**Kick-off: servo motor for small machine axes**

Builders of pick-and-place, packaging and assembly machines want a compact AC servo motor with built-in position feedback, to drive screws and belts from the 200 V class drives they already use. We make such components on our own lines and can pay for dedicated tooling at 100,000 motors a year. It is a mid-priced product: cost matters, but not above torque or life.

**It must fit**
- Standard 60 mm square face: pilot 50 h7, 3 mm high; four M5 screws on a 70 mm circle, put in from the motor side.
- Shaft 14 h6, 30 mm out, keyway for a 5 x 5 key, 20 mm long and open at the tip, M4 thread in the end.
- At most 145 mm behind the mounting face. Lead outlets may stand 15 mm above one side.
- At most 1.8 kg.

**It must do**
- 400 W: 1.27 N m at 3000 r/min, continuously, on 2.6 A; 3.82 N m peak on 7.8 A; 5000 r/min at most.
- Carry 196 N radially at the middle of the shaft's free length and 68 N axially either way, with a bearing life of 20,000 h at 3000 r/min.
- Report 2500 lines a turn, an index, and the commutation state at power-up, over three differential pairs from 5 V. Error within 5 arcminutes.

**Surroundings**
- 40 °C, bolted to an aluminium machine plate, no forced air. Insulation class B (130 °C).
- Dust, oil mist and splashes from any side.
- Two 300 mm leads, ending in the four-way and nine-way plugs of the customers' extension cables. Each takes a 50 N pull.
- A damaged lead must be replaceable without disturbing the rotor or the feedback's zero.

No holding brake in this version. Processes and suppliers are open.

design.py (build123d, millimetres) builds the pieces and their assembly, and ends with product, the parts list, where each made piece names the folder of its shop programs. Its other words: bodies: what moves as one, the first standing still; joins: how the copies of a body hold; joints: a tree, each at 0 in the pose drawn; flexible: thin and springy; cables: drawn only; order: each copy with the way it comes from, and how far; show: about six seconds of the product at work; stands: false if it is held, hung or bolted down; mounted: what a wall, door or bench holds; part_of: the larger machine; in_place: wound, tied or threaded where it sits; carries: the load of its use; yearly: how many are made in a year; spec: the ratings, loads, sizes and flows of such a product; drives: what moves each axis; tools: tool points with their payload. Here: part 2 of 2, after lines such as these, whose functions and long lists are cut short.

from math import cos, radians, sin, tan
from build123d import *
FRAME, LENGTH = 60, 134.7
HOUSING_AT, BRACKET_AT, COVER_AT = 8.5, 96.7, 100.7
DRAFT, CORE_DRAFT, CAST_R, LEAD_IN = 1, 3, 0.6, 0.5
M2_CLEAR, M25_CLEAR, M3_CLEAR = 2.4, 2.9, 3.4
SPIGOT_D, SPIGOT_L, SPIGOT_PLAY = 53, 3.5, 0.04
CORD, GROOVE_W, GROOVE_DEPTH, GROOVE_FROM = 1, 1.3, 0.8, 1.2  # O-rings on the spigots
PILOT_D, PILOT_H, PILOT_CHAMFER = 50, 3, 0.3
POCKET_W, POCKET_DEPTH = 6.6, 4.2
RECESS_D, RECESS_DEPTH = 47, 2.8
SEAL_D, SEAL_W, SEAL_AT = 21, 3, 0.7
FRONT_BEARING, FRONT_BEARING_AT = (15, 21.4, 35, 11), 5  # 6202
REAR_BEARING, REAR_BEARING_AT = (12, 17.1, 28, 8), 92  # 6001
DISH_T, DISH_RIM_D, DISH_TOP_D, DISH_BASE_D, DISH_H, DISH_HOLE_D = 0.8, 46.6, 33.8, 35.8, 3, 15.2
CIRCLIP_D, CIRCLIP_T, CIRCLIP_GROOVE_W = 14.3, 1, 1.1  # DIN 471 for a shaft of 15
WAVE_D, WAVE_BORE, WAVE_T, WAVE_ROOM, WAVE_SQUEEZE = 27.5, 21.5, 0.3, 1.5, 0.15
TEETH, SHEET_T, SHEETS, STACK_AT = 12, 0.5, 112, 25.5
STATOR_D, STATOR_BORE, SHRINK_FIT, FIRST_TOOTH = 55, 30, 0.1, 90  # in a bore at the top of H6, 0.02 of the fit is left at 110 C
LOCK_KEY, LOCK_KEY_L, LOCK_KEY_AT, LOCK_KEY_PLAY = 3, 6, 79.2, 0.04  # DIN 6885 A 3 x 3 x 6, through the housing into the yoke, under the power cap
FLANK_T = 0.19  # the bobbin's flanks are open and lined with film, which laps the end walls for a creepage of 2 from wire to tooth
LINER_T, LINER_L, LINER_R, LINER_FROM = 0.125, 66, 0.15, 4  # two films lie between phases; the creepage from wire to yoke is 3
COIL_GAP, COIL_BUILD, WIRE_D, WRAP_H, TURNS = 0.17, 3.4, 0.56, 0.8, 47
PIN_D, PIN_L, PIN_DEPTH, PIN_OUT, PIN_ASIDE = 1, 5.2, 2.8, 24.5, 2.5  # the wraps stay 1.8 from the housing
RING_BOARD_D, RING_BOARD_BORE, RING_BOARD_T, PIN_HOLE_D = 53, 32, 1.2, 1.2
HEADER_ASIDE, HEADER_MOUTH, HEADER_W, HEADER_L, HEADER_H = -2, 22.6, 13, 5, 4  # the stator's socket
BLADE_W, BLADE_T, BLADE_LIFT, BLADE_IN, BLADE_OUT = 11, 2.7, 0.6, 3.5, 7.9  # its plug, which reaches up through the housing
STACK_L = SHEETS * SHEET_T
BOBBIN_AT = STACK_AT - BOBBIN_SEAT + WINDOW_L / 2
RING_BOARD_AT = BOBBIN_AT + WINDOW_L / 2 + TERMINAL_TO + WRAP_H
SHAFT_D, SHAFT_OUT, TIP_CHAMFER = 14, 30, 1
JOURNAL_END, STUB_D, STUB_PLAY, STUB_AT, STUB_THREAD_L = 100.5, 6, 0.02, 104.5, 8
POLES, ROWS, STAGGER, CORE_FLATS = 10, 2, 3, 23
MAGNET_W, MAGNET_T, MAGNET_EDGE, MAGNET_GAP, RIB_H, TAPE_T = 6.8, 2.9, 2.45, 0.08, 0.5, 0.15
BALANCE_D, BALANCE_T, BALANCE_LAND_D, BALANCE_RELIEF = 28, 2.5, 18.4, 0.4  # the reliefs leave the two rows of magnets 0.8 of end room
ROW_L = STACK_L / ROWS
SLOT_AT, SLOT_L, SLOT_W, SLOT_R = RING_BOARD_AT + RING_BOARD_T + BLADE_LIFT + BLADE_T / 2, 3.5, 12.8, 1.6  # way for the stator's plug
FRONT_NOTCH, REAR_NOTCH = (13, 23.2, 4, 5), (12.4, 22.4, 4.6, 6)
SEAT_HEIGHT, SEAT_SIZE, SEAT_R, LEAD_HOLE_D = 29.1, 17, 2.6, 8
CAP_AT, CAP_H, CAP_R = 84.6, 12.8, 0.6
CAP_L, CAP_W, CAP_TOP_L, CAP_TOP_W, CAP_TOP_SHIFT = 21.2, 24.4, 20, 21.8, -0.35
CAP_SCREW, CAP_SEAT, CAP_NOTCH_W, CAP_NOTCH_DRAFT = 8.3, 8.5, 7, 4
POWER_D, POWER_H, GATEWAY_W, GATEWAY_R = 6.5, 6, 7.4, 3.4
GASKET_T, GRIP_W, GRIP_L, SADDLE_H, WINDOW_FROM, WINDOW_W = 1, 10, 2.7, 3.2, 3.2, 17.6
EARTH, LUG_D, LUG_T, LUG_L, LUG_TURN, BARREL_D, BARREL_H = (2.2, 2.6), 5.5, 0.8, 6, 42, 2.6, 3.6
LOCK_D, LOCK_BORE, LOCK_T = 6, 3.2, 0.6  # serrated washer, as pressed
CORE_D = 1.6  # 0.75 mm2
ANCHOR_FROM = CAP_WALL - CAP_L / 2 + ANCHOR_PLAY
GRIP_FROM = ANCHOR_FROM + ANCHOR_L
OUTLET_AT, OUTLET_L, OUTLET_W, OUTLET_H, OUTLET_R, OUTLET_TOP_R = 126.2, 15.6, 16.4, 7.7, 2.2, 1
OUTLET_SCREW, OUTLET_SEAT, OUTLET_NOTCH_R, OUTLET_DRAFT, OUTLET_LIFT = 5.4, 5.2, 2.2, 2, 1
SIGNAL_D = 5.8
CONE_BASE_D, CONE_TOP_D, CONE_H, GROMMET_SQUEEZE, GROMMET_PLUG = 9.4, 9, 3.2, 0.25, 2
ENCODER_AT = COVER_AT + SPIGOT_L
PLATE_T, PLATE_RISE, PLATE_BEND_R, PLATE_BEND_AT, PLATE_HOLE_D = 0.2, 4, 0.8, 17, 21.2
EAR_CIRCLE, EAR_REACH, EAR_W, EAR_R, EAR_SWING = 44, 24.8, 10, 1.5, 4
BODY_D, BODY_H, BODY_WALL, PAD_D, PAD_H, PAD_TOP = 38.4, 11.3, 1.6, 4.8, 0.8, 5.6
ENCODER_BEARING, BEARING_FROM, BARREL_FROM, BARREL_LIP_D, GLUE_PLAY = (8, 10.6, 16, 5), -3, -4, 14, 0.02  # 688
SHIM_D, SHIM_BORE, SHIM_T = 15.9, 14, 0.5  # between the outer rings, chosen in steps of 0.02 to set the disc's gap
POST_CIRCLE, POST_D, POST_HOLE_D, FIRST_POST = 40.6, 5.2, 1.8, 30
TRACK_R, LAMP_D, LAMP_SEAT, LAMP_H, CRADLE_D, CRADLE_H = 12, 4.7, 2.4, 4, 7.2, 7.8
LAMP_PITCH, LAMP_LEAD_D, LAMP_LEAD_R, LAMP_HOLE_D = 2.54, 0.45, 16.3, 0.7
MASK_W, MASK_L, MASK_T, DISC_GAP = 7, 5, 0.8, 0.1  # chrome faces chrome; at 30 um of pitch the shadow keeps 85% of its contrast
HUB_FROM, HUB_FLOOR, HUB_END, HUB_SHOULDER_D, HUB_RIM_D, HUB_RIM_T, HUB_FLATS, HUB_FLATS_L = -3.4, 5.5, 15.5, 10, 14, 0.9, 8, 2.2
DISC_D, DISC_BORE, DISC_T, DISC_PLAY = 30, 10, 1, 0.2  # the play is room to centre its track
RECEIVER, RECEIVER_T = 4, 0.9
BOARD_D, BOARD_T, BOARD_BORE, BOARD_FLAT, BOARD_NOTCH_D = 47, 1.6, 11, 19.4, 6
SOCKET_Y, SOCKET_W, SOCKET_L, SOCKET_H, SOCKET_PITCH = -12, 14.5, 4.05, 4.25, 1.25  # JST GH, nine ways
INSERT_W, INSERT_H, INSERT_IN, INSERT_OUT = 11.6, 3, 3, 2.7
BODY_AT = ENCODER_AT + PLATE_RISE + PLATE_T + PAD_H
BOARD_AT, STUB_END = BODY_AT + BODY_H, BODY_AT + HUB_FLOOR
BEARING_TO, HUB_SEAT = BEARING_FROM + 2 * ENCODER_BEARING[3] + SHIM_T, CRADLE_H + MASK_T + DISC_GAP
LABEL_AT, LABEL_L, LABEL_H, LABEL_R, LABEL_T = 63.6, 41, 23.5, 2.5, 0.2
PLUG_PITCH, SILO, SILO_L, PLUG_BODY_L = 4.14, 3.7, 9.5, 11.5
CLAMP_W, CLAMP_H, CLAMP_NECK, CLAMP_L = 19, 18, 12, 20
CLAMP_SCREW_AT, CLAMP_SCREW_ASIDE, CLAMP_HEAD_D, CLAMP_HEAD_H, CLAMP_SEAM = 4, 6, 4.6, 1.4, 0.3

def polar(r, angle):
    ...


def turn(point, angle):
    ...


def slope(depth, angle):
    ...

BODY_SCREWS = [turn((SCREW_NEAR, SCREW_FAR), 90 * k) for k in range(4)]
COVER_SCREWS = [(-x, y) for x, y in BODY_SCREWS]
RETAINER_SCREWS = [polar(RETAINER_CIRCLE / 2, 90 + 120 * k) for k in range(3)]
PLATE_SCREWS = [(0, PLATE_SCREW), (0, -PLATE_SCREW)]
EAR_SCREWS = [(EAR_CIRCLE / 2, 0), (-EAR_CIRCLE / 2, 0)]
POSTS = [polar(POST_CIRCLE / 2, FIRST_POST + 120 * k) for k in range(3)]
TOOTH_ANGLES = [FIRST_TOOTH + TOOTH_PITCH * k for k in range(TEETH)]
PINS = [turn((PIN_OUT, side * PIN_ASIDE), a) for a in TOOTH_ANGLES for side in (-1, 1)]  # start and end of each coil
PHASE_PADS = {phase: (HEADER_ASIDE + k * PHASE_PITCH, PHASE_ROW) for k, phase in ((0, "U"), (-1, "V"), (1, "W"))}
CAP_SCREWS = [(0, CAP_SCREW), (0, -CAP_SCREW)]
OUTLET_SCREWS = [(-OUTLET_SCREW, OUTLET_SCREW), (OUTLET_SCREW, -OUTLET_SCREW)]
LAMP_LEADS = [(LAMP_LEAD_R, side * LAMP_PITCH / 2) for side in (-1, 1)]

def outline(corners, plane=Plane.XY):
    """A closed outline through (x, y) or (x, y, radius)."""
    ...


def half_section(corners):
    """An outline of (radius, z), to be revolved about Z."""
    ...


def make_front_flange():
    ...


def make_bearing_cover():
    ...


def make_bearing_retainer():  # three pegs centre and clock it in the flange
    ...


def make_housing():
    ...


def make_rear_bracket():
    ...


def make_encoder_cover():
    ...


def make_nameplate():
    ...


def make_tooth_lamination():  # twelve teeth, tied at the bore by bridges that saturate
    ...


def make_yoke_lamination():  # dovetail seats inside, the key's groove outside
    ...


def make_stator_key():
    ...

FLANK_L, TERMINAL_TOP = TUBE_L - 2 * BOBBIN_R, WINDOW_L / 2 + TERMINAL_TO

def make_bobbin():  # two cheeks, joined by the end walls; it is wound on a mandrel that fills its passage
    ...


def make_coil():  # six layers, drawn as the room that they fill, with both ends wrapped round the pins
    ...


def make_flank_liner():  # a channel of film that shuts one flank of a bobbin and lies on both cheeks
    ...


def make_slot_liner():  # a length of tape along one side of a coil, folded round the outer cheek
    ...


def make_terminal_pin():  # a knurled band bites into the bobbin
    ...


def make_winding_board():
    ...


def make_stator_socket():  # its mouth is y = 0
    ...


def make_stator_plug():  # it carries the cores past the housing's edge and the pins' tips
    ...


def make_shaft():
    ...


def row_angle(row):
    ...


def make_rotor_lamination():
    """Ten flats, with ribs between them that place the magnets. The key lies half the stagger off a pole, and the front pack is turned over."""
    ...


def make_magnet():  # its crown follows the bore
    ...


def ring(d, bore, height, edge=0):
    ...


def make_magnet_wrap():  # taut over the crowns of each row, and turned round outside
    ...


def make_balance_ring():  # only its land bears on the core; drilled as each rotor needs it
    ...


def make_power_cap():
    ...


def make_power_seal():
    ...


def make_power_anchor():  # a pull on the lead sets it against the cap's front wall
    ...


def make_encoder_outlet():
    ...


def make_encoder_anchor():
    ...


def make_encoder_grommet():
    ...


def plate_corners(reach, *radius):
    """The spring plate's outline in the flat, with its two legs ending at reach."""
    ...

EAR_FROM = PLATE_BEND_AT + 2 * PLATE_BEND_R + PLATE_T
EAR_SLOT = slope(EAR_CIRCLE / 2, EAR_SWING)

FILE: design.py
def make_spring_plate():  # stiff against turning, soft along the shaft; the slots in its feet trim the zero
    t, r, leg = PLATE_T, PLATE_BEND_R, PLATE_BEND_AT + PLATE_BEND_R
    with BuildPart() as plate:
        with BuildSketch():
            add(outline(plate_corners(PLATE_BEND_AT)))
            Circle(PLATE_HOLE_D / 2, mode=Mode.SUBTRACT)
            with Locations(*PLATE_SCREWS):
                Circle(M2_CLEAR / 2, mode=Mode.SUBTRACT)
        extrude(amount=t)
        for side in (1, -1):
            section = [(PLATE_BEND_AT - 0.5, 0), (leg, 0, r), (leg, -PLATE_RISE, r + t), (EAR_FROM + 0.5, -PLATE_RISE),
                       (EAR_FROM + 0.5, t - PLATE_RISE), (leg + t, t - PLATE_RISE, r), (leg + t, t, r + t), (PLATE_BEND_AT - 0.5, t)]
            extrude(outline([(side * c[0], *c[1:]) for c in section], Plane.XZ), amount=EAR_W / 2, both=True)
            foot = [(EAR_FROM, -EAR_W / 2), (EAR_REACH, -EAR_W / 2, EAR_R), (EAR_REACH, EAR_W / 2, EAR_R), (EAR_FROM, EAR_W / 2)]
            extrude(outline([(side * c[0], *c[1:]) for c in foot], Plane.XY.offset(-PLATE_RISE)), amount=t, dir=(0, 0, 1))
        with BuildSketch(Plane.XY.offset(-PLATE_RISE)):
            with Locations(*EAR_SCREWS):
                SlotCenterToCenter(2 * EAR_SLOT, M25_CLEAR, rotation=90)
        extrude(amount=t, mode=Mode.SUBTRACT)
    return plate.part


def encoder_blank():
    """The encoder's body without the bore for its bearings."""
    outer, lean, barrel = BODY_D / 2, slope(BODY_H, DRAFT), ENCODER_BEARING[2] / 2 + BODY_WALL
    low = (Align.CENTER, Align.CENTER, Align.MIN)
    with BuildPart() as body:
        revolve(half_section([(0, BARREL_FROM), (barrel, BARREL_FROM), (barrel + lean / 2, 0), (outer + lean, 0), (outer, BODY_H),
                              (outer - BODY_WALL + lean, BODY_H), (outer - BODY_WALL, BODY_WALL, 0.5), (barrel + lean / 2, BODY_WALL, 0.5),
                              (barrel, BEARING_TO), (0, BEARING_TO)]), Axis.Z)
        # posts for the board, and two pads that hold the spring plate clear of the floor
        with Locations(*POSTS):
            Cone(POST_D / 2 + lean, POST_D / 2, BODY_H, align=low)
            Cone(POST_HOLE_D / 2 - lean / 2, POST_HOLE_D / 2 + 0.02, BODY_H, align=low, mode=Mode.SUBTRACT)
        with Locations(*PLATE_SCREWS):
            Cone(PAD_D / 2, PAD_D / 2 - lean / 2, PAD_TOP, align=low)
            Cylinder(PAD_D / 2, PAD_H, align=(Align.CENTER, Align.CENTER, Align.MAX))
            with Locations((0, 0, -PAD_H)):
                Cone(POST_HOLE_D / 2 - lean / 4, POST_HOLE_D / 2 + 0.02, PAD_H + PAD_TOP, align=low, mode=Mode.SUBTRACT)
        # the lamp's cradle, open toward its leads; the mask lies on its top
        with BuildSketch(Plane.XY.offset(BODY_WALL)):
            with Locations((TRACK_R, 0)):
                Circle(CRADLE_D / 2)
        extrude(amount=CRADLE_H - BODY_WALL, taper=DRAFT)
        with Locations((TRACK_R, 0, LAMP_SEAT)):
            Cone(LAMP_D / 2 + 0.02, LAMP_D / 2 + 0.08, CRADLE_H - LAMP_SEAT, align=low, mode=Mode.SUBTRACT)
        with BuildSketch(Plane.XY.offset(BODY_WALL)):
            with Locations((TRACK_R - LAMP_LEAD_D, 0)):
                Rectangle(LAMP_D, LAMP_PITCH + 2 * LAMP_LEAD_D, align=(Align.MIN, Align.CENTER))
        extrude(amount=CRADLE_H, taper=-DRAFT, mode=Mode.SUBTRACT)
    return body.part


def encoder_bore():
    seat, c = (ENCODER_BEARING[2] + GLUE_PLAY) / 2, PILOT_CHAMFER
    return [(seat + c, BEARING_TO), (seat, BEARING_TO - c), (seat, BEARING_FROM), (BARREL_LIP_D / 2, BEARING_FROM), (BARREL_LIP_D / 2, BARREL_FROM)]


def make_encoder_body():
    with BuildPart() as body:
        add(encoder_blank())
        revolve(half_section([(0, BEARING_TO), *encoder_bore(), (0, BARREL_FROM)]), Axis.Z, mode=Mode.SUBTRACT)
    return body.part


def hub_profile():
    """(radius, z) from the screw's end to the open end: the disc's spigot and seat, the shoulder for the inner rings, and their journal."""
    neck, journal, c = (DISC_BORE - DISC_PLAY) / 2, (ENCODER_BEARING[0] - GLUE_PLAY) / 2, PILOT_CHAMFER
    under = HUB_SEAT - HUB_RIM_T
    return [(neck - c, HUB_END), (neck, HUB_END - c), (neck, HUB_SEAT), (HUB_RIM_D / 2, HUB_SEAT), (HUB_RIM_D / 2, under), (HUB_SHOULDER_D / 2, under),
            (HUB_SHOULDER_D / 2, BEARING_TO), (journal, BEARING_TO), (journal, HUB_FROM + c), (journal - c, HUB_FROM)]


def make_encoder_hub():  # its flats stand above the board: a spanner turns it on the stub and holds it while its screw is tightened
    c = PILOT_CHAMFER
    with BuildPart() as hub:
        revolve(half_section([*hub_profile(), (STUB_D / 2 + c, HUB_FROM), (STUB_D / 2, HUB_FROM + c), (STUB_D / 2, HUB_FLOOR), (M3_CLEAR / 2, HUB_FLOOR),
                              (M3_CLEAR / 2, HUB_END)]), Axis.Z)
        with BuildSketch(Plane.XY.offset(HUB_END)):
            with GridLocations(1, HUB_FLATS + 2, 1, 2):
                Rectangle(DISC_BORE, 2)
        extrude(amount=-HUB_FLATS_L, mode=Mode.SUBTRACT)
    return hub.part


def make_code_disc():
    return ring(DISC_D, DISC_BORE, DISC_T)


def make_lamp():  # its two leads are formed to reach the board past the disc's rim
    low, high = (BODY_WALL - LAMP_SEAT) / 2 - 0.1, BODY_H + BOARD_T + 0.8 - LAMP_SEAT
    reach = LAMP_LEAD_R - TRACK_R
    with BuildPart() as lamp:
        revolve(half_section([(0, 0), (LAMP_D / 2, 0), (LAMP_D / 2, LAMP_H), (LAMP_D / 2 - 0.4, LAMP_H), (LAMP_D / 2 - 1, LAMP_H + 1, 1.5), (0, LAMP_H + 1)]), Axis.Z)
        for _, y in LAMP_LEADS:
            with BuildLine() as lead:
                FilletPolyline((0, y, 1), (0, y, low), (reach, y, low), (reach, y, high), radius=0.4)
            with BuildSketch(Plane((0, y, 1))):
                Circle(LAMP_LEAD_D / 2)
            sweep(path=lead.line)
    return lamp.part


def make_receiver():  # its diodes are 0.5 wider than the mask's windows, so the board needs no alignment
    with BuildPart() as chip:
        Box(RECEIVER, RECEIVER, RECEIVER_T, align=(Align.CENTER, Align.CENTER, Align.MAX))
    return chip.part


def make_mask():
    with BuildPart() as mask:
        Box(MASK_L, MASK_W, MASK_T, align=(Align.CENTER, Align.CENTER, Align.MIN))
    return mask.part


def make_encoder_board():  # the hub passes through it, two notches let a driver reach the spring plate's feet, and a flat clears the cover's nubs
    with BuildPart() as board:
        with BuildSketch():
            Circle(BOARD_D / 2)
            with Locations((0, BOARD_FLAT)):
                Rectangle(BOARD_D, BOARD_D, align=(Align.CENTER, Align.MIN), mode=Mode.SUBTRACT)
            for places, d in (([(0, 0)], BOARD_BORE), (EAR_SCREWS, BOARD_NOTCH_D), (POSTS, M2_CLEAR), (LAMP_LEADS, LAMP_HOLE_D)):
                with Locations(*places):
                    Circle(d / 2, mode=Mode.SUBTRACT)
        extrude(amount=BOARD_T)
    return board.part


def board_plug_outline():
    """The keyed section of the board's plug, seen from the end that enters the socket."""
    with BuildSketch(Plane.XZ) as section:
        with Locations((0, SOCKET_H / 2)):
            Rectangle(INSERT_W, INSERT_H)
            with GridLocations(INSERT_W + 0.5, 1, 2, 1), Locations((0, 0.7)):
                Rectangle(0.5, 1)
    return section.sketch


def make_board_socket():  # its mouth is y = 0
    with BuildPart() as socket:
        Box(SOCKET_W, SOCKET_L, SOCKET_H, align=(Align.CENTER, Align.MAX, Align.MIN))
        extrude(board_plug_outline(), amount=INSERT_IN, dir=(0, -1, 0), mode=Mode.SUBTRACT)
    return socket.part


def make_board_plug():
    with BuildPart() as plug:
        extrude(board_plug_outline(), amount=INSERT_IN, dir=(0, -1, 0))
        extrude(board_plug_outline(), amount=INSERT_OUT, dir=(0, 1, 0))
        with Locations(Plane.XZ.offset(-INSERT_OUT)), Locations((0, SOCKET_H / 2)), GridLocations(SOCKET_PITCH, 1, 9, 1):
            Box(1, 1.2, 3, mode=Mode.SUBTRACT)
    return plug.part


# ---------------------------------------------------------------- standard parts
def socket_screw(length):  # ISO 4762 M3
    with BuildPart() as screw:
        revolve(half_section([(0, -length), (1.15, -length), (1.5, 0.35 - length), (1.5, 0), (2.75, 0), (2.75, 2.7), (2.5, 3), (0, 3)]), Axis.Z)
        with BuildSketch(Plane.XY.offset(3)):
            RegularPolygon(2.5 / 2, 6, major_radius=False)
        extrude(amount=-1.6, mode=Mode.SUBTRACT)
    return screw.part


def pan_screw(d, length, head_d, head_h, point=0.25):  # ISO 7045, with a cross recess
    with BuildPart() as screw:
        with BuildSketch(Plane.XZ):
            with BuildLine():
                Polyline((0.3 * head_d, head_h), (0, head_h), (0, -length), (d / 2 - min(point, 0.4 * d), -length), (d / 2, point - length),
                         (d / 2, 0), (head_d / 2, 0), (head_d / 2, 0.45 * head_h))
                RadiusArc((head_d / 2, 0.45 * head_h), (0.3 * head_d, head_h), -0.35 * head_d)
            make_face()
        revolve(axis=Axis.Z)
        for plane in (Plane.XZ, Plane.YZ):
            wing = [(-0.27 * head_d, head_h), (-0.08 * head_d, 0.3 * head_h), (0.08 * head_d, 0.3 * head_h), (0.27 * head_d, head_h)]
            extrude(outline(wing, plane), amount=0.06 * head_d, both=True, mode=Mode.SUBTRACT)
    return screw.part


def ball_track(bearing):
    """The radius of the balls' circle, and that of a ball."""
    bore, _, d, _ = bearing
    return (bore + d) / 4, 0.15 * (d - bore)


def inner_ring(bearing):
    bore, rim, _, width = bearing
    circle, ball = ball_track(bearing)
    with BuildPart() as part:
        add(ring(rim, bore, width, 0.3))
        with Locations((0, 0, width / 2)):
            Torus(circle, ball + 0.02, mode=Mode.SUBTRACT)
    return part.part


def outer_ring(bearing):  # with both seals, and the row of balls as one ring
    _, rim, d, width = bearing
    circle, ball = ball_track(bearing)
    r, lip, land = d / 2, rim / 2 + 0.25, 2 * circle - rim / 2
    half = [(land, 1), (lip, 1), (lip, 0.3), (land + 0.6, 0.3), (land + 0.6, 0), (r - 0.3, 0), (r, 0.3)]
    with BuildPart() as part:
        revolve(half_section(half + [(x, width - z) for x, z in half[::-1]]), Axis.Z)
        with Locations((0, 0, width / 2)):
            Torus(circle, ball)
    return part.part


def make_circlip():
    with BuildPart() as clip:
        with BuildSketch():
            with Locations((0, -0.5)):
                Circle(CIRCLIP_D / 2 + 1.7)
            with Locations((2, 8.5), (-2, 8.5)):
                Circle(1.8)
                Circle(0.85, mode=Mode.SUBTRACT)
            Circle(CIRCLIP_D / 2, mode=Mode.SUBTRACT)
            Rectangle(1, CIRCLIP_D, align=(Align.CENTER, Align.MIN), mode=Mode.SUBTRACT)
        extrude(amount=CIRCLIP_T)
    return clip.part


def make_wave_washer():  # three waves, 3 high when free
    rise = (WAVE_ROOM + WAVE_SQUEEZE - WAVE_T) / 2
    inner, outer = (Edge.make_spline([(*polar(d / 2, a), rise * (1 + cos(radians(3 * a)))) for a in range(0, 360, 10)], periodic=True)
                    for d in (WAVE_BORE, WAVE_D))
    with BuildPart() as washer:
        add(Solid.extrude(Face.make_surface_from_curves(inner, outer), (0, 0, WAVE_T)))
    return washer.part


def make_shaft_seal():
    r, lip = SEAL_D / 2, FRONT_BEARING[0] / 2 - 0.15
    with BuildPart() as seal:
        revolve(half_section([(lip + 0.8, 0), (r, 0), (r, SEAL_W), (r - 0.9, SEAL_W), (r - 0.9, 0.9), (lip + 1.3, 0.9), (lip + 0.9, SEAL_W - 0.4),
                              (lip + 0.3, SEAL_W - 0.4), (lip, SEAL_W - 0.9)]), Axis.Z)
    return seal.part


def o_ring(bore):
    with BuildPart() as part:
        Torus(bore / 2 - GROOVE_DEPTH / 2, CORD / 2)
    return part.part


def make_earth_lug():  # its barrel stands upright
    with BuildPart() as lug:
        with BuildSketch():
            Circle(LUG_D / 2)
            Rectangle(LUG_L, BARREL_D - 0.4, align=(Align.MIN, Align.CENTER))
            Circle(LOCK_BORE / 2, mode=Mode.SUBTRACT)
        extrude(amount=LUG_T)
        with Locations((LUG_L, 0, BARREL_H)):
            Cylinder(BARREL_D / 2, BARREL_H, align=(Align.CENTER, Align.CENTER, Align.MAX))
            Hole(CORE_D / 2, depth=BARREL_H - LUG_T)
    return lug.part


def plug_size(rows):
    return rows * PLUG_PITCH + 1.6


def plug(rows):
    """A square plug along X with its wires at x = 0: a keyed silo for each contact, and a latch on top."""
    size = plug_size(rows)
    with BuildPart() as part:
        Box(PLUG_BODY_L, size, size, align=(Align.MIN, Align.CENTER, Align.CENTER))
        with BuildSketch(Plane.YZ.offset(PLUG_BODY_L)) as silos:
            with GridLocations(PLUG_PITCH, PLUG_PITCH, rows, rows):
                Rectangle(SILO, SILO)
            chamfer(silos.vertices().group_by(Axis.Y)[0], 1)
        extrude(amount=SILO_L)
        with BuildSketch(Plane.YZ):
            with GridLocations(PLUG_PITCH, PLUG_PITCH, rows, rows):
                Circle(1.1)
        extrude(amount=PLUG_BODY_L + SILO_L, mode=Mode.SUBTRACT)
        latch = [(8.5, 0), (10, 0), (10, 1.6), (14, 1.6), (14, 0.3), (15, 0.3), (17, 1.6), (17, 3), (3.5, 3), (3.5, 3.5), (2, 3.5), (2, 1.6), (8.5, 1.6)]
        extrude(outline([(x, z + size / 2) for x, z in latch], Plane.XZ), amount=1.7, both=True)
    return part.part


def make_power_plug():  # with a grip ledge on each side of its rear end
    with BuildPart() as part:
        add(plug(2))
        with GridLocations(1, plug_size(2), 1, 2):
            Box(1, 1.6, plug_size(2), align=(Align.MIN, Align.CENTER, Align.CENTER))
    return part.part


def make_encoder_plug():  # with its screwed cable clamp; the lead enters at x = 0
    side = [(0, CLAMP_NECK / 2), (8, CLAMP_NECK / 2), (14, CLAMP_H / 2), (CLAMP_L, CLAMP_H / 2)]
    with BuildPart() as part:
        extrude(outline(side + [(x, -y) for x, y in side[::-1]]), amount=CLAMP_W / 2, both=True)
        with Locations(Plane.YZ):
            Hole(SIGNAL_D / 2, depth=CLAMP_L - 4)
        # each side shows the head of one screw and the nut of the other
        for face in (Plane.XZ, Plane.XZ.rotated((180, 0, 0))):
            with BuildSketch(face.offset(CLAMP_NECK / 2)):
                with Locations((CLAMP_SCREW_AT, CLAMP_SCREW_ASIDE)):
                    Circle(CLAMP_HEAD_D / 2)
                    RegularPolygon(CLAMP_HEAD_D / 4, 6, mode=Mode.SUBTRACT)
                with Locations((CLAMP_SCREW_AT, -CLAMP_SCREW_ASIDE)):
                    RegularPolygon(CLAMP_HEAD_D / 2, 6, major_radius=False)
                    Circle(CLAMP_HEAD_D / 4, mode=Mode.SUBTRACT)
            extrude(amount=CLAMP_HEAD_H)
        # the seam between the clamp's halves
        with Locations((CLAMP_L / 2, 0, CLAMP_W / 2), (CLAMP_L / 2, 0, -CLAMP_W / 2)):
            Box(CLAMP_L, CLAMP_SEAM, 2 * CLAMP_SEAM, mode=Mode.SUBTRACT)
        with Locations((CLAMP_L, 0, 0)):
            add(plug(3))
    return part.part


# ---------------------------------------------------------------- places
def on_axis(station, angle=0):
    return Location(Plane((station, 0, FRAME / 2), x_dir=(0, 1, 0), z_dir=(1, 0, 0))) * Rot(0, 0, angle)


def from_front(station, place):
    return on_axis(station) * Pos(*place) * Rot(180, 0, 0)


def from_rear(station, place):
    return on_axis(station) * Pos(*place)


def spot(station, place=(0, 0)):
    return [station, place[0], place[1] + FRAME / 2]


CAP = Pos(CAP_AT, 0, FRAME)
OUTLET_BASE = FRAME / 2 + SEAT_HEIGHT
OUTLET = Pos(OUTLET_AT, 0, OUTLET_BASE + OUTLET_LIFT)
SOCKET = from_rear(BOARD_AT + BOARD_T, (0, SOCKET_Y)) * Rot(0, 0, 180)
HEADER = from_rear(RING_BOARD_AT + RING_BOARD_T, (HEADER_ASIDE, HEADER_MOUTH))
JACKET_END = GRIP_FROM + GRIP_L + 0.2
GROOVE_MID = GROOVE_FROM + GROOVE_W / 2

# Both leads are 300 long: they rise, bow over away from the nameplate, and end in plugs that lie behind the motor.
# Their points are (x, z) and a heading in degrees, on the way up and on the way down.
POWER_RISE = [((CAP_AT + JACKET_END, FRAME + POWER_H), 180), ((CAP_AT - CAP_L / 2, FRAME + POWER_H), 180), ((58.5, 72), 142), ((49, 87), 108), ((47.3, 95), 97)]
POWER_FALL = [((47.3, 85), -83), ((49, 77), -72), ((58.5, 62), -45), ((70, 33), -90)]
SIGNAL_RISE = [((OUTLET_AT, FRAME - 7), 90), ((OUTLET_AT, FRAME + 9), 90), ((123.5, 84), 104), ((121, 95), 100)]
SIGNAL_FALL = [((121, 86), -80), ((123.5, 75), -76), ((OUTLET_AT, 59), -90), ((OUTLET_AT, 37), -90)]
POWER_TURN, SIGNAL_TURN, BOW_R, FOOT_R = 52, 48, 23, 26
POWER_RUN, SIGNAL_RUN, BARE_L = 60, 75, 10


def lead_way(rise, fall, angle, height, run):
    """Points and directions of a lead: its rise, a bow in the direction angle, the fall, and a run along the floor."""
    ax, ay = polar(1, angle)

    def at(x, z, away):
        return [x + away * ax, away * ay, z]

    def upright(points, away):
        return [(at(*point, away), [polar(1, heading)[0], 0, polar(1, heading)[1]]) for point, heading in points]

    (x, top), foot = rise[-1][0], fall[-1][0][0]
    bow = (at(x - 1, (top + fall[0][0][1]) / 2 + BOW_R, BOW_R), [ax, ay, -0.2])
    floor = [(at(foot, height, 2 * BOW_R + FOOT_R + s), [ax, ay, 0]) for s in (0, run)]
    return [*upright(rise, 0), bow, *upright(fall, 2 * BOW_R), *floor]


POWER_WAY = lead_way(POWER_RISE, POWER_FALL, POWER_TURN, plug_size(2) / 2, POWER_RUN)
SIGNAL_WAY = lead_way(SIGNAL_RISE, SIGNAL_FALL, SIGNAL_TURN, CLAMP_W / 2, SIGNAL_RUN)
POWER_END = Pos(*POWER_WAY[-1][0]) * Rot(0, 0, POWER_TURN)
SIGNAL_END = Pos(*SIGNAL_WAY[-1][0]) * Rot(0, 0, SIGNAL_TURN)

if __name__ == "__main__":
    tooth, yoke, core = make_tooth_lamination(), make_yoke_lamination(), make_rotor_lamination()
    bobbin, coil, pin, magnet, balance = make_bobbin(), make_coil(), make_terminal_pin(), make_magnet(), make_balance_ring()
    flank, liner, small_outer, small_inner = make_flank_liner(), make_slot_liner(), outer_ring(ENCODER_BEARING), inner_ring(ENCODER_BEARING)
    body_screw, cover_screw, spigot_ring = socket_screw(12), socket_screw(40), o_ring(SPIGOT_D)
    retainer_screw, outlet_screw = pan_screw(2, 16, 4, 1.6), pan_screw(2, 10, 4, 1.6)
    cap_screw, ear_screw = pan_screw(2.5, 12, 5, 2.1), pan_screw(2.5, 5, 5, 2.1)
    board_screw, plate_screw = pan_screw(2.2, 9.5, 4.2, 1.8, 1.7), pan_screw(2.2, 6.5, 4.2, 1.8, 1.7)
    sheets = [STACK_AT + k * SHEET_T for k in range(SHEETS)]
    stack_mid = STACK_AT + STACK_L / 2
    sides = (Location(), Rot(180, 0, 0))  # a piece, and the same turned over
    small_bearings = [on_axis(BODY_AT + z) for z in (BEARING_FROM, BEARING_TO - ENCODER_BEARING[3])]
    assembly = Compound(children=[
        on_axis(0) * make_front_flange(),  # Front flange-1
        on_axis(RECESS_DEPTH) * make_bearing_cover(),  # Bearing cover-1
        on_axis(FRONT_BEARING_AT + FRONT_BEARING[3]) * make_bearing_retainer(),  # Bearing retainer-1
        *[from_front(RECESS_DEPTH - DISH_T, p) * retainer_screw for p in RETAINER_SCREWS],  # Retainer screw
        on_axis(SEAL_AT) * make_shaft_seal(),  # Shaft seal-1
        on_axis(FRONT_BEARING_AT) * outer_ring(FRONT_BEARING),  # Front bearing outer ring-1
        on_axis(FRONT_BEARING_AT) * inner_ring(FRONT_BEARING),  # Front bearing inner ring-1
        on_axis(FRONT_BEARING_AT - CIRCLIP_T) * make_circlip(),  # Circlip-1
        on_axis(HOUSING_AT) * make_housing(),  # Housing-1
        *[on_axis(at + GROOVE_MID) * spigot_ring for at in (HOUSING_AT, COVER_AT)],  # Spigot O-ring
        on_axis(BRACKET_AT - GROOVE_MID) * o_ring(STATOR_D),  # Bracket O-ring-1
        *[from_front(POCKET_DEPTH, p) * body_screw for p in BODY_SCREWS],  # Flange screw
        *[on_axis(at, FIRST_TOOTH) * tooth for at in sheets],  # Tooth lamination
        *[on_axis(at, FIRST_TOOTH) * yoke for at in sheets],  # Yoke lamination
        *[on_axis(BOBBIN_AT, a) * bobbin for a in TOOTH_ANGLES],  # Bobbin
        *[on_axis(BOBBIN_AT, a) * side * flank for a in TOOTH_ANGLES for side in sides],  # Flank liner
        *[on_axis(BOBBIN_AT, a) * coil for a in TOOTH_ANGLES],  # Coil
        *[on_axis(BOBBIN_AT, a) * side * liner for a in TOOTH_ANGLES for side in sides],  # Slot liner
        *[from_rear(BOBBIN_AT + TERMINAL_TOP - PIN_DEPTH, p) * pin for p in PINS],  # Terminal pin
        on_axis(RING_BOARD_AT) * make_winding_board(),  # Winding board-1
        HEADER * make_stator_socket(),  # Stator socket-1
        HEADER * make_stator_plug(),  # Stator plug-1
        Pos(LOCK_KEY_AT, 0, FRAME) * make_stator_key(),  # Stator key-1
        on_axis(0) * make_shaft(),  # Shaft-1
        *[on_axis(stack_mid) * side * Pos(0, 0, -ROW_L - BALANCE_T) * balance for side in sides],  # Balance ring
        *[on_axis(stack_mid, -90) * side * Pos(0, 0, k * SHEET_T) * core for side in sides[::-1] for k in range(SHEETS // ROWS)],  # Rotor lamination
        *[on_axis(STACK_AT + row * ROW_L + (2 * row - 1) * (BALANCE_RELIEF - MAGNET_GAP), row_angle(row) + 360 / POLES * k) * Pos(CORE_FLATS / 2, 0) * magnet
          for row in range(ROWS) for k in range(POLES)],  # Magnet
        on_axis(STACK_AT) * make_magnet_wrap(),  # Magnet wrap-1
        on_axis(REAR_BEARING_AT) * outer_ring(REAR_BEARING),  # Rear bearing outer ring-1
        on_axis(REAR_BEARING_AT) * inner_ring(REAR_BEARING),  # Rear bearing inner ring-1
        on_axis(REAR_BEARING_AT + REAR_BEARING[3] - WAVE_SQUEEZE) * make_wave_washer(),  # Wave washer-1
        on_axis(BRACKET_AT) * make_rear_bracket(),  # Rear bracket-1
        *[from_rear(COVER_AT, p) * body_screw for p in BODY_SCREWS],  # Bracket screw
        on_axis(ENCODER_AT + PLATE_RISE) * make_spring_plate(),  # Spring plate-1
        *[from_rear(ENCODER_AT + PLATE_T, p) * ear_screw for p in EAR_SCREWS],  # Encoder screw
        *[from_front(ENCODER_AT + PLATE_RISE, p) * plate_screw for p in PLATE_SCREWS],  # Plate screw
        on_axis(BODY_AT) * make_encoder_body(),  # Encoder body-1
        *[place * small_outer for place in small_bearings],  # Encoder bearing outer ring
        *[place * small_inner for place in small_bearings],  # Encoder bearing inner ring
        on_axis(BODY_AT + BEARING_FROM + ENCODER_BEARING[3]) * ring(SHIM_D, SHIM_BORE, SHIM_T),  # Bearing shim-1
        from_rear(BODY_AT + LAMP_SEAT, (TRACK_R, 0)) * make_lamp(),  # Encoder lamp-1
        on_axis(BODY_AT) * make_encoder_hub(),  # Encoder hub-1
        on_axis(BODY_AT + HUB_END) * socket_screw(16),  # Hub screw-1
        on_axis(BODY_AT + HUB_SEAT) * make_code_disc(),  # Code disc-1
        from_rear(BODY_AT + CRADLE_H, (TRACK_R, 0)) * make_mask(),  # Encoder mask-1
        from_rear(BOARD_AT, (TRACK_R, 0)) * make_receiver(),  # Encoder receiver-1
        on_axis(BOARD_AT) * make_encoder_board(),  # Encoder board-1
        *[from_rear(BOARD_AT + BOARD_T, p) * board_screw for p in POSTS],  # Board screw
        SOCKET * make_board_socket(),  # Board socket-1
        SOCKET * make_board_plug(),  # Board plug-1
        on_axis(COVER_AT) * make_encoder_cover(),  # Encoder cover-1
        *[from_rear(LENGTH - REAR_NOTCH[3], p) * cover_screw for p in COVER_SCREWS],  # Cover screw
        Pos(OUTLET_AT, 0, OUTLET_BASE) * make_encoder_grommet(),  # Encoder grommet-1
        OUTLET * Pos(0, 0, CONE_H) * make_encoder_anchor(),  # Encoder anchor-1
        OUTLET * make_encoder_outlet(),  # Encoder outlet-1
        *[OUTLET * Pos(*p, OUTLET_SEAT) * outlet_screw for p in OUTLET_SCREWS],  # Outlet screw
        CAP * make_power_seal(),  # Power seal-1
        CAP * Pos(ANCHOR_FROM, 0, POWER_H) * make_power_anchor(),  # Power anchor-1
        CAP * Pos(*EARTH) * Rot(0, 0, LUG_TURN) * make_earth_lug(),  # Earth lug-1
        CAP * Pos(*EARTH, LUG_T) * ring(LOCK_D, LOCK_BORE, LOCK_T),  # Earth washer-1
        CAP * Pos(*EARTH, LUG_T + LOCK_T) * pan_screw(3, 4, 5.6, 2.4),  # Earth screw-1
        CAP * make_power_cap(),  # Power cap-1
        *[CAP * Pos(*p, CAP_SEAT) * cap_screw for p in CAP_SCREWS],  # Cap screw
        Pos(LABEL_AT, -FRAME / 2, FRAME / 2) * Rot(90, 0, 0) * make_nameplate(),  # Nameplate-1
        POWER_END * Pos(BARE_L, 0, 0) * make_power_plug(),  # Power plug-1
        SIGNAL_END * make_encoder_plug(),  # Encoder plug-1
    ])


# ---------------------------------------------------------------- product
def copies(name, count):
    return [f"{name}-{k + 1}" for k in range(count)]


def put(names, way, travel):
    return {"put": [names] if isinstance(names, str) else names, "from": list(way), "travel": travel}


def pack(name, sheets, way):
    """Sheets that the die presses into each other, one a stroke, and drops as one pack."""
    return {"group": name, "steps": [{"put": sheets[:1]}, *[put(sheet, way, 5) for sheet in sheets[1:]]]}


def cable(d, finish, way):
    return {"d": d, "finish": finish, "through": [["frame", list(point), list(direction)] for point, direction in way]}


FRONT, REAR, UP, DOWN = (-1, 0, 0), (1, 0, 0), (0, 0, 1), (0, 0, -1)
TOOTH_SHEETS, YOKE_SHEETS, CORE_SHEETS = (copies(f"{kind} lamination", SHEETS) for kind in ("Tooth", "Yoke", "Rotor"))
BOBBINS, COILS, TERMINALS, MAGNETS = copies("Bobbin", TEETH), copies("Coil", TEETH), copies("Terminal pin", 2 * TEETH), copies("Magnet", ROWS * POLES)

CORE_PACKS = [CORE_SHEETS[:SHEETS // ROWS], CORE_SHEETS[SHEETS // ROWS:]]
FLANKS, LINERS = copies("Flank liner", 2 * TEETH), copies("Slot liner", 2 * TEETH)
FRONT_RINGS = ["Front bearing inner ring-1", "Front bearing outer ring-1"]
REAR_RINGS = ["Rear bearing inner ring-1", "Rear bearing outer ring-1"]
SMALL_INNER, SMALL_OUTER = copies("Encoder bearing inner ring", 2), copies("Encoder bearing outer ring", 2)

# Each core's colour, its place in the jacket (across, up), and a point and direction on its way through the cap
CORE_PITCH = 2.3
CORES = {"V": ("white plastic", (-1, -1), (3.9, -4.1, 5.6), (1, -0.6, -0.4)),
         "U": ("red plastic", (-1, 1), (3.3, -1.5, 6.5), (1, -0.2, -0.5)),
         "W": ("black plastic", (1, -1), (3.8, 1.3, 5.3), (1, 0.2, -0.4)),
         "PE": ("#8db600 plastic", (1, 1), (3.8, 3.1, 8.8), (1, 0.9, -0.2))}
STRAND_D, STRAND_PITCH, LOOP_AT, LOOP_R = 0.8, 0.9, 129.8, 9
STRANDS = ["#7a4a21", "#2050c0", "#202020", "#8a1c1c", "#f0f0f0", "#e8a0a0", "#f08020", "#c04010", "#a0a0a0"]


def core_way(name):
    """From the jacket's end in the cap to the stator's plug or, in the highest and longest bow, to the earth lug."""
    _, (across, up), middle, heading = CORES[name]
    end = (EARTH[0] + polar(LUG_L, LUG_TURN)[0], EARTH[1] + polar(LUG_L, LUG_TURN)[1], BARREL_H)
    if name in PHASE_PADS:
        end = (SLOT_AT - CAP_AT, PHASE_PADS[name][0], HEADER_MOUTH + BLADE_OUT - FRAME / 2)
    way = [((JACKET_END, across * CORE_PITCH / 2, POWER_H + up * CORE_PITCH / 2), REAR), (middle, heading), (end, DOWN)]
    return [((CAP * Pos(*point)).position, direction) for point, direction in way]


def tail_way(k):
    """From the jacket's outer end to a contact of the power plug."""
    y, z = turn((PLUG_PITCH / 2, PLUG_PITCH / 2), 90 * k)
    along = (*polar(1, POWER_TURN), 0)
    return [((POWER_END * Pos(0, y / 2, z / 2)).position, along), ((POWER_END * Pos(BARE_L + 1, y, z)).position, along)]


def strand_way(k):
    """From the jacket's end under the encoder outlet, round a service loop behind the board, to a contact of the board's plug.
    The loop lets the cover stand 40 back while the plug is mated."""
    across, along, contact = (k // 3 - 1) * STRAND_PITCH, (k % 3 - 1) * STRAND_PITCH, (k - 4) * SOCKET_PITCH
    top, mouth, level = SIGNAL_RISE[0][0][1] - FRAME / 2, SOCKET_Y - INSERT_OUT, BOARD_AT + BOARD_T + SOCKET_H / 2
    return [(spot(OUTLET_AT + along, (across, top)), DOWN),
            (spot(LOOP_AT + along - 1, (LOOP_R, LOOP_R + 2 + across)), (0.1, 1, 0)),
            (spot(LOOP_AT + along, (2 * LOOP_R + across, 2)), DOWN),
            (spot(LOOP_AT + along, (LOOP_R, 2 - LOOP_R - across)), (0, -1, -0.2)),
            (spot(LOOP_AT + along, (contact, mouth - 0.5)), DOWN),
            (spot((LOOP_AT + along + level) / 2, (contact, mouth - 0.5 - (LOOP_AT + along - level) / 2)), FRONT),
            (spot(level, (contact, mouth)), UP)]


product = {
    "name": "AC servo motor, 60 mm frame, 400 W",
    "yearly": 100000,
    "pieces": {
        "Front flange": {"folder": "front_flange", "material": "aluminium A380", "finish": "aluminium"},
        "Bearing cover": {"folder": "bearing_cover", "material": "steel DC01", "finish": "black paint"},
        "Bearing retainer": {"folder": "bearing_retainer", "material": "steel DC01", "finish": "zinc steel"},
        "Housing": {"folder": "housing", "material": "aluminium 6063-T6", "finish": "black paint"},
        "Rear bracket": {"folder": "rear_bracket", "material": "aluminium A380", "finish": "black paint"},
        "Encoder cover": {"folder": "encoder_cover", "material": "aluminium A380", "finish": "black paint"},
        "Tooth lamination": {"folder": "tooth_lamination", "material": "electrical steel M400-50A", "finish": "steel"},
        "Yoke lamination": {"folder": "yoke_lamination", "material": "electrical steel M400-50A", "finish": "steel"},
        "Rotor lamination": {"folder": "rotor_lamination", "material": "electrical steel M400-50A", "finish": "steel"},
        "Bobbin": {"folder": "bobbin", "material": "PBT-GF30 V0", "finish": "#e8e2cf plastic"},
        "Winding board": {"folder": "winding_board", "material": "FR4", "finish": "green plastic"},
        "Shaft": {"folder": "shaft", "material": "steel C45", "finish": "steel"},
        "Balance ring": {"folder": "balance_ring", "material": "aluminium 6061-T6", "finish": "aluminium"},
        "Encoder body": {"folder": "encoder_body", "material": "PPS-GF40", "finish": "black plastic"},
        "Spring plate": {"folder": "spring_plate", "material": "stainless spring steel 301", "finish": "steel"},
        "Encoder hub": {"folder": "encoder_hub", "material": "aluminium 6061-T6", "finish": "aluminium"},
        "Encoder board": {"folder": "encoder_board", "material": "FR4", "finish": "green plastic"},
        "Power cap": {"folder": "power_cap", "material": "PA6-GF30 V0", "finish": "#2a2a2d plastic"},
        "Power seal": {"folder": "power_seal", "material": "rubber NBR", "finish": "black rubber"},
        "Encoder outlet": {"folder": "encoder_outlet", "material": "PA6-GF30 V0", "finish": "#2a2a2d plastic"},
        "Encoder grommet": {"folder": "encoder_grommet", "material": "rubber NBR", "finish": "black rubber"},
        "Nameplate": {"folder": "nameplate", "material": "PET", "finish": "white plastic"},
        # wire, film and tapes are bought on reels, and wound, creased or stuck on here
        "Coil": {"bought": f"enamelled copper winding wire {WIRE_D}, grade 1, class F, {TURNS} turns, 2.6 A", "material": "copper", "finish": "copper", "grams": 14.8},
        "Flank liner": {"bought": f"polyester slot liner film {FLANK_L:.1f} x {FLANK_T}, class F", "material": "PET", "finish": "white plastic", "grams": 0.19},
        "Slot liner": {"bought": f"self-adhesive polyester insulating tape {LINER_L} x {LINER_T}, class F", "material": "PET", "finish": "white plastic", "grams": 0.13},
        "Terminal pin": {"bought": "tinned terminal pin 1 x 5.2, knurled for pressing into plastics", "material": "phosphor bronze", "finish": "tin", "grams": 0.04},
        "Magnet": {"bought": f"NdFeB N48SH magnet segment {ROW_L} x {MAGNET_W} x {MAGNET_T}, nickel plated", "finish": "nickel", "grams": 4},
        "Magnet wrap": {"bought": "glass banding tape 0.15, resin impregnated", "finish": "#d9c98a plastic", "grams": 1.6},
        "Front bearing outer ring": {"bought": "BEARING 6202"},
        "Front bearing inner ring": {"bought": "BEARING 6202"},
        "Rear bearing outer ring": {"bought": "BEARING 6001"},
        "Rear bearing inner ring": {"bought": "BEARING 6001"},
        "Encoder bearing outer ring": {"bought": "BEARING 688"},
        "Encoder bearing inner ring": {"bought": "BEARING 688"},
        "Stator key": {"bought": "parallel key DIN 6885 A 3 x 3 x 6", "material": "steel C45", "finish": "steel", "grams": 0.37},
        "Circlip": {"bought": "circlip DIN 471 15 x 1", "material": "spring steel", "finish": "blackened steel", "grams": 0.7, "flexible": True},
        "Wave washer": {"bought": "wave spring washer 21.5 x 27.5 x 0.3, free height 3, 40 N", "material": "spring steel", "finish": "steel", "grams": 0.5, "flexible": True},
        "Shaft seal": {"bought": "shaft seal G 15 x 21 x 3, NBR", "material": "rubber NBR", "finish": "black rubber", "grams": 1.3},
        "Spigot O-ring": {"bought": "ORING 51x1", "material": "rubber NBR", "finish": "black rubber"},
        "Bracket O-ring": {"bought": "ORING 53x1", "material": "rubber NBR", "finish": "black rubber"},
        "Flange screw": {"bought": "ISO4762 M3x12", "finish": "blackened steel"},
        "Bracket screw": {"bought": "ISO4762 M3x12", "finish": "blackened steel"},
        "Cover screw": {"bought": "ISO4762 M3x40", "finish": "blackened steel"},
        "Hub screw": {"bought": "ISO4762 M3x16", "finish": "blackened steel"},
        "Retainer screw": {"bought": "ISO7045 M2x16", "finish": "blackened steel"},
        "Outlet screw": {"bought": "ISO7045 M2x10", "finish": "blackened steel"},
        "Cap screw": {"bought": "ISO7045 M2.5x12", "finish": "blackened steel"},
        "Encoder screw": {"bought": "ISO7045 M2.5x5"},
        "Earth screw": {"bought": "ISO7045 M3x4"},
        "Board screw": {"bought": "TAPPING 2.2x9.5"},
        "Plate screw": {"bought": "TAPPING 2.2x6.5"},
        "Bearing shim": {"bought": "outer-ring shim for 688 bearings, 14 x 15.9 x 0.5", "material": "stainless steel 304", "finish": "steel", "grams": 0.18},
        "Earth washer": {"bought": "serrated lock washer DIN 6798 A 3.2", "material": "spring steel", "finish": "zinc steel", "grams": 0.06},
        "Power anchor": {"bought": "square crimp collar for a cable of 6.5, 11 x 9.2 x 2.2", "material": "brass", "finish": "tin", "grams": 1.2},
        "Encoder anchor": {"bought": "hexagon crimp sleeve for a cable of 5.8, 7.4 across flats, 3 long", "material": "brass", "finish": "tin", "grams": 0.5},
        "Earth lug": {"bought": "crimp ring terminal M3, angled 90 degrees, 0.75 mm2", "material": "copper", "finish": "tin", "grams": 0.3},
        "Stator socket": {"bought": "keyed three-way side-entry header, 4 mm pitch, 300 V 8 A, 130 C", "finish": "#efe9d8 plastic", "grams": 0.5},
        "Stator plug": {"bought": "keyed three-way crimp plug, 4 mm pitch, 300 V 8 A, 130 C", "finish": "#efe9d8 plastic", "grams": 0.7},
        "Code disc": {"bought": "glass code disc 30 x 10 x 1: 2500 lines, index, three ten-pole commutation tracks", "material": "glass", "finish": "clear", "grams": 1.6},
        "Encoder mask": {"bought": "glass reticle 7 x 5 x 0.8", "material": "glass", "finish": "clear", "grams": 0.07},
        "Encoder receiver": {"bought": "six-channel photodiode array with comparators, 5 V, 125 C, optical QFN-16", "finish": "black plastic", "grams": 0.05},
        "Encoder lamp": {"bought": "infrared LED 850 nm 20 mA with collimating lens, 125 C, TO-46", "finish": "brass", "grams": 0.3},
        "Board socket": {"bought": "JST GH nine-way side-entry header SM09B-GHS-TB", "finish": "#efe9d8 plastic", "grams": 0.3},
        "Board plug": {"bought": "JST GH nine-way plug GHR-09V-S", "finish": "white plastic", "grams": 0.3},
        "Power plug": {"bought": "Mini-Universal MATE-N-LOK four-way plug, 600 V 9 A", "finish": "#efe9d8 plastic", "grams": 3},
        "Encoder plug": {"bought": "Mini-Universal MATE-N-LOK nine-way plug with cable clamp", "finish": "#efe9d8 plastic", "grams": 11},
    },
    "bodies": {
        "frame": ["Housing-1"],
        "rotor": ["Shaft-1", *CORE_SHEETS, *MAGNETS, "Magnet wrap-1", *copies("Balance ring", 2), FRONT_RINGS[0], REAR_RINGS[0], "Circlip-1",
                  "Encoder hub-1", *SMALL_INNER, "Hub screw-1", "Code disc-1"],
    },
    "joins": [
        # the dimples, drawn at their nominal size, hold each pack together until it is varnished or pressed on; they aren't listed
        *[[a, b, "glue"] for stack in (TOOTH_SHEETS, YOKE_SHEETS) for a, b in zip(stack, stack[1:])],
        # the dip varnish also bonds dovetails, bobbins, films and turns along the whole stack; only the end sheets are listed
        *[[TOOTH_SHEETS[k], YOKE_SHEETS[k], "glue"] for k in (0, -1)],
        *[[bobbin, TOOTH_SHEETS[0], "glue"] for bobbin in BOBBINS],
        # the housing is heated and shrunk on
        *[[sheet, "Housing-1", "press"] for sheet in YOKE_SHEETS],
        ["Stator key-1", "Housing-1", "glue"],  # retaining compound, which also seals its slot
        *[[liner, BOBBINS[k // 2], "glue"] for films in (FLANKS, LINERS) for k, liner in enumerate(films)],
        ["Stator socket-1", "Winding board-1", "solder"],
        ["Stator plug-1", "Stator socket-1", "press"],  # a detent that isn't drawn holds the plug in
        *[[coil, bobbin, "linked"] for coil, bobbin in zip(COILS, BOBBINS)],
        *[join for k, pin in enumerate(TERMINALS) for join in ([pin, BOBBINS[k // 2], "press"], [pin, COILS[k // 2], "solder"], [pin, "Winding board-1", "solder"])],
        # the rotor's two packs and its rings are pressed on a knurl
        *[[piece, "Shaft-1", "press"] for piece in (*CORE_SHEETS, *copies("Balance ring", 2))],
        # the journals are ground to k5 and the seal's rim is oversize; all are drawn at their nominal sizes
        *[[inner, "Shaft-1", "press"] for inner in (FRONT_RINGS[0], REAR_RINGS[0])],
        ["Shaft seal-1", "Front flange-1", "press"],
        *[[magnet, other, "glue"] for k, magnet in enumerate(MAGNETS) for other in (f"Balance ring-{k // POLES + 1}", "Magnet wrap-1")],
        # medium-strength compound locks all screws in metal but the earth screw; only the one that turns and the five that it seals are listed
        ["Hub screw-1", "Shaft-1", "glue"],
        *[[screw, "Front flange-1", "glue"] for screw in copies("Retainer screw", 3)],
        *[[screw, "Housing-1", "glue"] for screw in copies("Cap screw", 2)],
        # the encoder's bearings are bonded while a weight of 10 N on the front inner ring takes up their play
        *[[outer, "Encoder body-1", "glue"] for outer in SMALL_OUTER],
        *[[inner, "Encoder hub-1", "glue"] for inner in SMALL_INNER],
        ["Code disc-1", "Encoder hub-1", "glue"],
        ["Encoder lamp-1", "Encoder body-1", "glue"],
        ["Encoder lamp-1", "Encoder board-1", "solder"],
        ["Encoder receiver-1", "Encoder board-1", "solder"],
        ["Encoder mask-1", "Encoder body-1", "glue"],
        ["Board socket-1", "Encoder board-1", "solder"],
        ["Board plug-1", "Board socket-1", "press"],  # a latch that isn't drawn holds the plug in
        ["Nameplate-1", "Housing-1", "glue"],
    ],
    "joints": [{"name": "shaft", "type": "hinge", "on": "frame", "moves": "rotor", "at": spot(0), "axis": list(REAR)}],
    # four coils a phase, 1.85 ohm, give 1.27 N m at 2.55 A at full heat (2.32 cold), and 3.88 at 7.8 A at full heat; 5000 r/min at most
    "drives": [{"joint": "shaft", "by": ["Coil-1", "Magnet-1"], "rated": 1.27, "peak": 3.82, "speed": 5000 * 6, "brake": False}],
    "tools": [{"on": "Shaft-1", "at": spot(-SHAFT_OUT / 2), "payload_kg": 20}],
    # Supply, from a servo drive in its own cabinet, which also holds the fuses, the overload trip and the stop circuit:
    #   three phases, 200 V, 2.6 A rated and 7.8 A peak: power plug, 4 x 0.75 mm2 lead, stator plug and socket, winding board, twelve coils in star;
    #   protective earth: the same lead, ring lug, its own locked screw on a bare pad of the housing, and on over unpainted faces to flange, bracket and cover;
    #   5 V, 0.2 A: encoder plug, shielded lead of four pairs, board plug, encoder board, lamp and receiver;
    #   A, B and Z (U, V and W at power-up) go back over three pairs of that lead as RS-422. There is no brake and no fan.
    "cables": [
        cable(POWER_D, "black rubber", POWER_WAY),
        *[cable(CORE_D, finish, core_way(name)) for name, (finish, *_) in CORES.items()],
        *[cable(CORE_D, finish, tail_way(k)) for k, (finish, *_) in enumerate(CORES.values())],
        cable(SIGNAL_D, "black rubber", SIGNAL_WAY),
        *[cable(STRAND_D, f"{colour} plastic", strand_way(k)) for k, colour in enumerate(STRANDS)],
    ],
    # Each lead is made up on the bench: threaded through its anchor and seal (the encoder's also through outlet and cover), crimped,
    # given its plugs and pull-tested. The outer plugs are put last here
    "order": [
        *[{"group": f"coil {k + 1}", "steps": [{"put": [BOBBINS[k]]}, put(TERMINALS[2 * k:2 * k + 2], REAR, 10),
                                               *[put(FLANKS[2 * k + n], (0, *polar(1, a + 90 + 180 * n)), 8) for n in range(2)],
                                               {"put": [COILS[k]], "in_place": "wound"},
                                               *[put(LINERS[2 * k + n], (0, *polar(1, a + 90 + 180 * n)), 8) for n in range(2)]]}
          for k, a in enumerate(TOOTH_ANGLES)],
        pack("star", TOOTH_SHEETS, REAR), pack("yoke", YOKE_SHEETS, REAR), pack("front pack", CORE_PACKS[0], FRONT), pack("rear pack", CORE_PACKS[1], REAR),
        {"group": "winding board", "steps": [{"put": ["Winding board-1"]}, put("Stator socket-1", REAR, 10)]},
        # the star stands on an arbor and a plate, which is the yoke's stop too; the stator is tested and dipped with its socket capped
        {"group": "stator", "steps": [
            {"put": ["@star"]}, *[put(f"@coil {k + 1}", (0, *polar(1, a)), 15) for k, a in enumerate(TOOTH_ANGLES)],
            put("@yoke", FRONT, 70), put("@winding board", REAR, 10)]},
        {"group": "front bearing", "steps": [{"put": FRONT_RINGS}, put("Bearing retainer-1", REAR, 10)]},
        # the rotor is magnetised after its wrap has cured, with a north pole in line with the keyway
        {"group": "rotor", "steps": [
            {"put": ["Shaft-1"]}, *[put(piece, REAR, 100) for piece in ("Balance ring-1", "@front pack", "@rear pack")],
            *[put(magnet, (0, *polar(1, row_angle(k // POLES) + 360 / POLES * k)), 10) for k, magnet in enumerate(MAGNETS)],
            put("Balance ring-2", REAR, 40), {"put": ["Magnet wrap-1"], "in_place": "wound"},
            put("@front bearing", FRONT, 50), put("Circlip-1", FRONT, 40), put(REAR_RINGS, REAR, 30)]},
        {"group": "front end", "steps": [
            {"put": ["Front flange-1"]}, put("Shaft seal-1", REAR, 20), put("Spigot O-ring-1", REAR, 10), put("@rotor", REAR, 50),
            put("Bearing cover-1", FRONT, 35), put(copies("Retainer screw", 3), FRONT, 25)]},
        {"group": "rear end", "steps": [
            {"put": ["Rear bracket-1"]}, put("Bracket O-ring-1", FRONT, 10), put("Spigot O-ring-2", REAR, 10), put("Wave washer-1", FRONT, 15)]},
        {"group": "board", "steps": [{"put": ["Encoder board-1"]}, put("Board socket-1", REAR, 10), put("Encoder receiver-1", FRONT, 5)]},
        {"group": "encoder", "steps": [
            {"put": ["Encoder body-1"]}, put([SMALL_INNER[0], SMALL_OUTER[0]], REAR, 20), put("Bearing shim-1", REAR, 15),
            put([SMALL_INNER[1], SMALL_OUTER[1]], REAR, 15), put("Encoder lamp-1", REAR, 15),
            # under a microscope the mask is set to the bearings' axis within 0.01, and bonded by UV light
            put("Encoder mask-1", REAR, 10), put("Encoder hub-1", REAR, 20),
            # the hub is turned in its bearings and the disc nudged until its track runs true within 0.004 (1.2 arcmin), then bonded
            put("Code disc-1", REAR, 10), put("@board", REAR, 10), put(copies("Board screw", 3), REAR, 15),
            put("Spring plate-1", FRONT, 10), put(copies("Plate screw", 2), FRONT, 15)]},
        {"group": "cover", "steps": [
            {"put": ["Encoder cover-1"]}, put("Encoder grommet-1", UP, 10), put("Encoder anchor-1", UP, 10), put("Encoder outlet-1", UP, 12),
            put(copies("Outlet screw", 2), UP, 15)]},
        {"put": ["Housing-1"]},
        put("@stator", REAR, 85),
        put("Stator key-1", UP, 10),
        put("@front end", FRONT, 120),
        put(copies("Flange screw", 4), FRONT, 20),
        put("@rear end", REAR, 30),
        put(copies("Bracket screw", 4), REAR, 20),
        # the power lead goes on from above, with the motor shut: earth first, then the phases
        put("Power seal-1", UP, 15),
        put("Power anchor-1", UP, 15),
        put("Earth lug-1", UP, 15),
        put("Earth washer-1", UP, 15),
        put("Earth screw-1", UP, 15),
        put("Stator plug-1", UP, 25),
        put("Power cap-1", UP, 15),
        put(copies("Cap screw", 2), UP, 20),
        put("@encoder", REAR, 20),
        put(copies("Encoder screw", 2), REAR, 30),
        # Zero: with a test lead in the board's socket, direct current locks the rotor, and the hub is turned on the stub, through any angle,
        # until the index shows. Its screw clamps it there, and the spring plate's slots trim what is left.
        put("Hub screw-1", REAR, 25),
        {"put": ["Board plug-1"], "path": [[0, 0, -INSERT_IN - 0.3], [10, 0, 0]]},
        put("@cover", REAR, 40),
        put(copies("Cover screw", 4), REAR, 50),
        put("Nameplate-1", (0, -1, 0), 10),
        put(["Power plug-1", "Encoder plug-1"], UP, 25),
    ],
    "show": [
        {"move": {"shaft": 90}, "seconds": 0.7},
        {"move": {"shaft": 180}, "seconds": 0.7},
        {"move": {"shaft": 1260}, "seconds": 2.4, "steady": True},
        {"move": {"shaft": 0}, "seconds": 2.2},
    ],
    "carries": [{"on": ["Shaft-1"], "newtons": 196}],
    "stands": False,
    "mounted": ["Front flange-1"],
    "part_of": "machine axis",
    "spec": {
        "grams": 1670, "volts": 200, "watts": 400,
        "mates": [["Front flange-1", "PCD 70"], ["Shaft-1", "M4"]],
        "loads": [{"on": "Shaft-1", "newtons": 196, "way": list(DOWN), "at": spot(-SHAFT_OUT / 2)},
                  {"on": "Shaft-1", "newtons": 68, "way": list(REAR), "at": spot(-SHAFT_OUT)},
                  {"joint": "shaft", "newton_metres": 3.82}],
    },
}
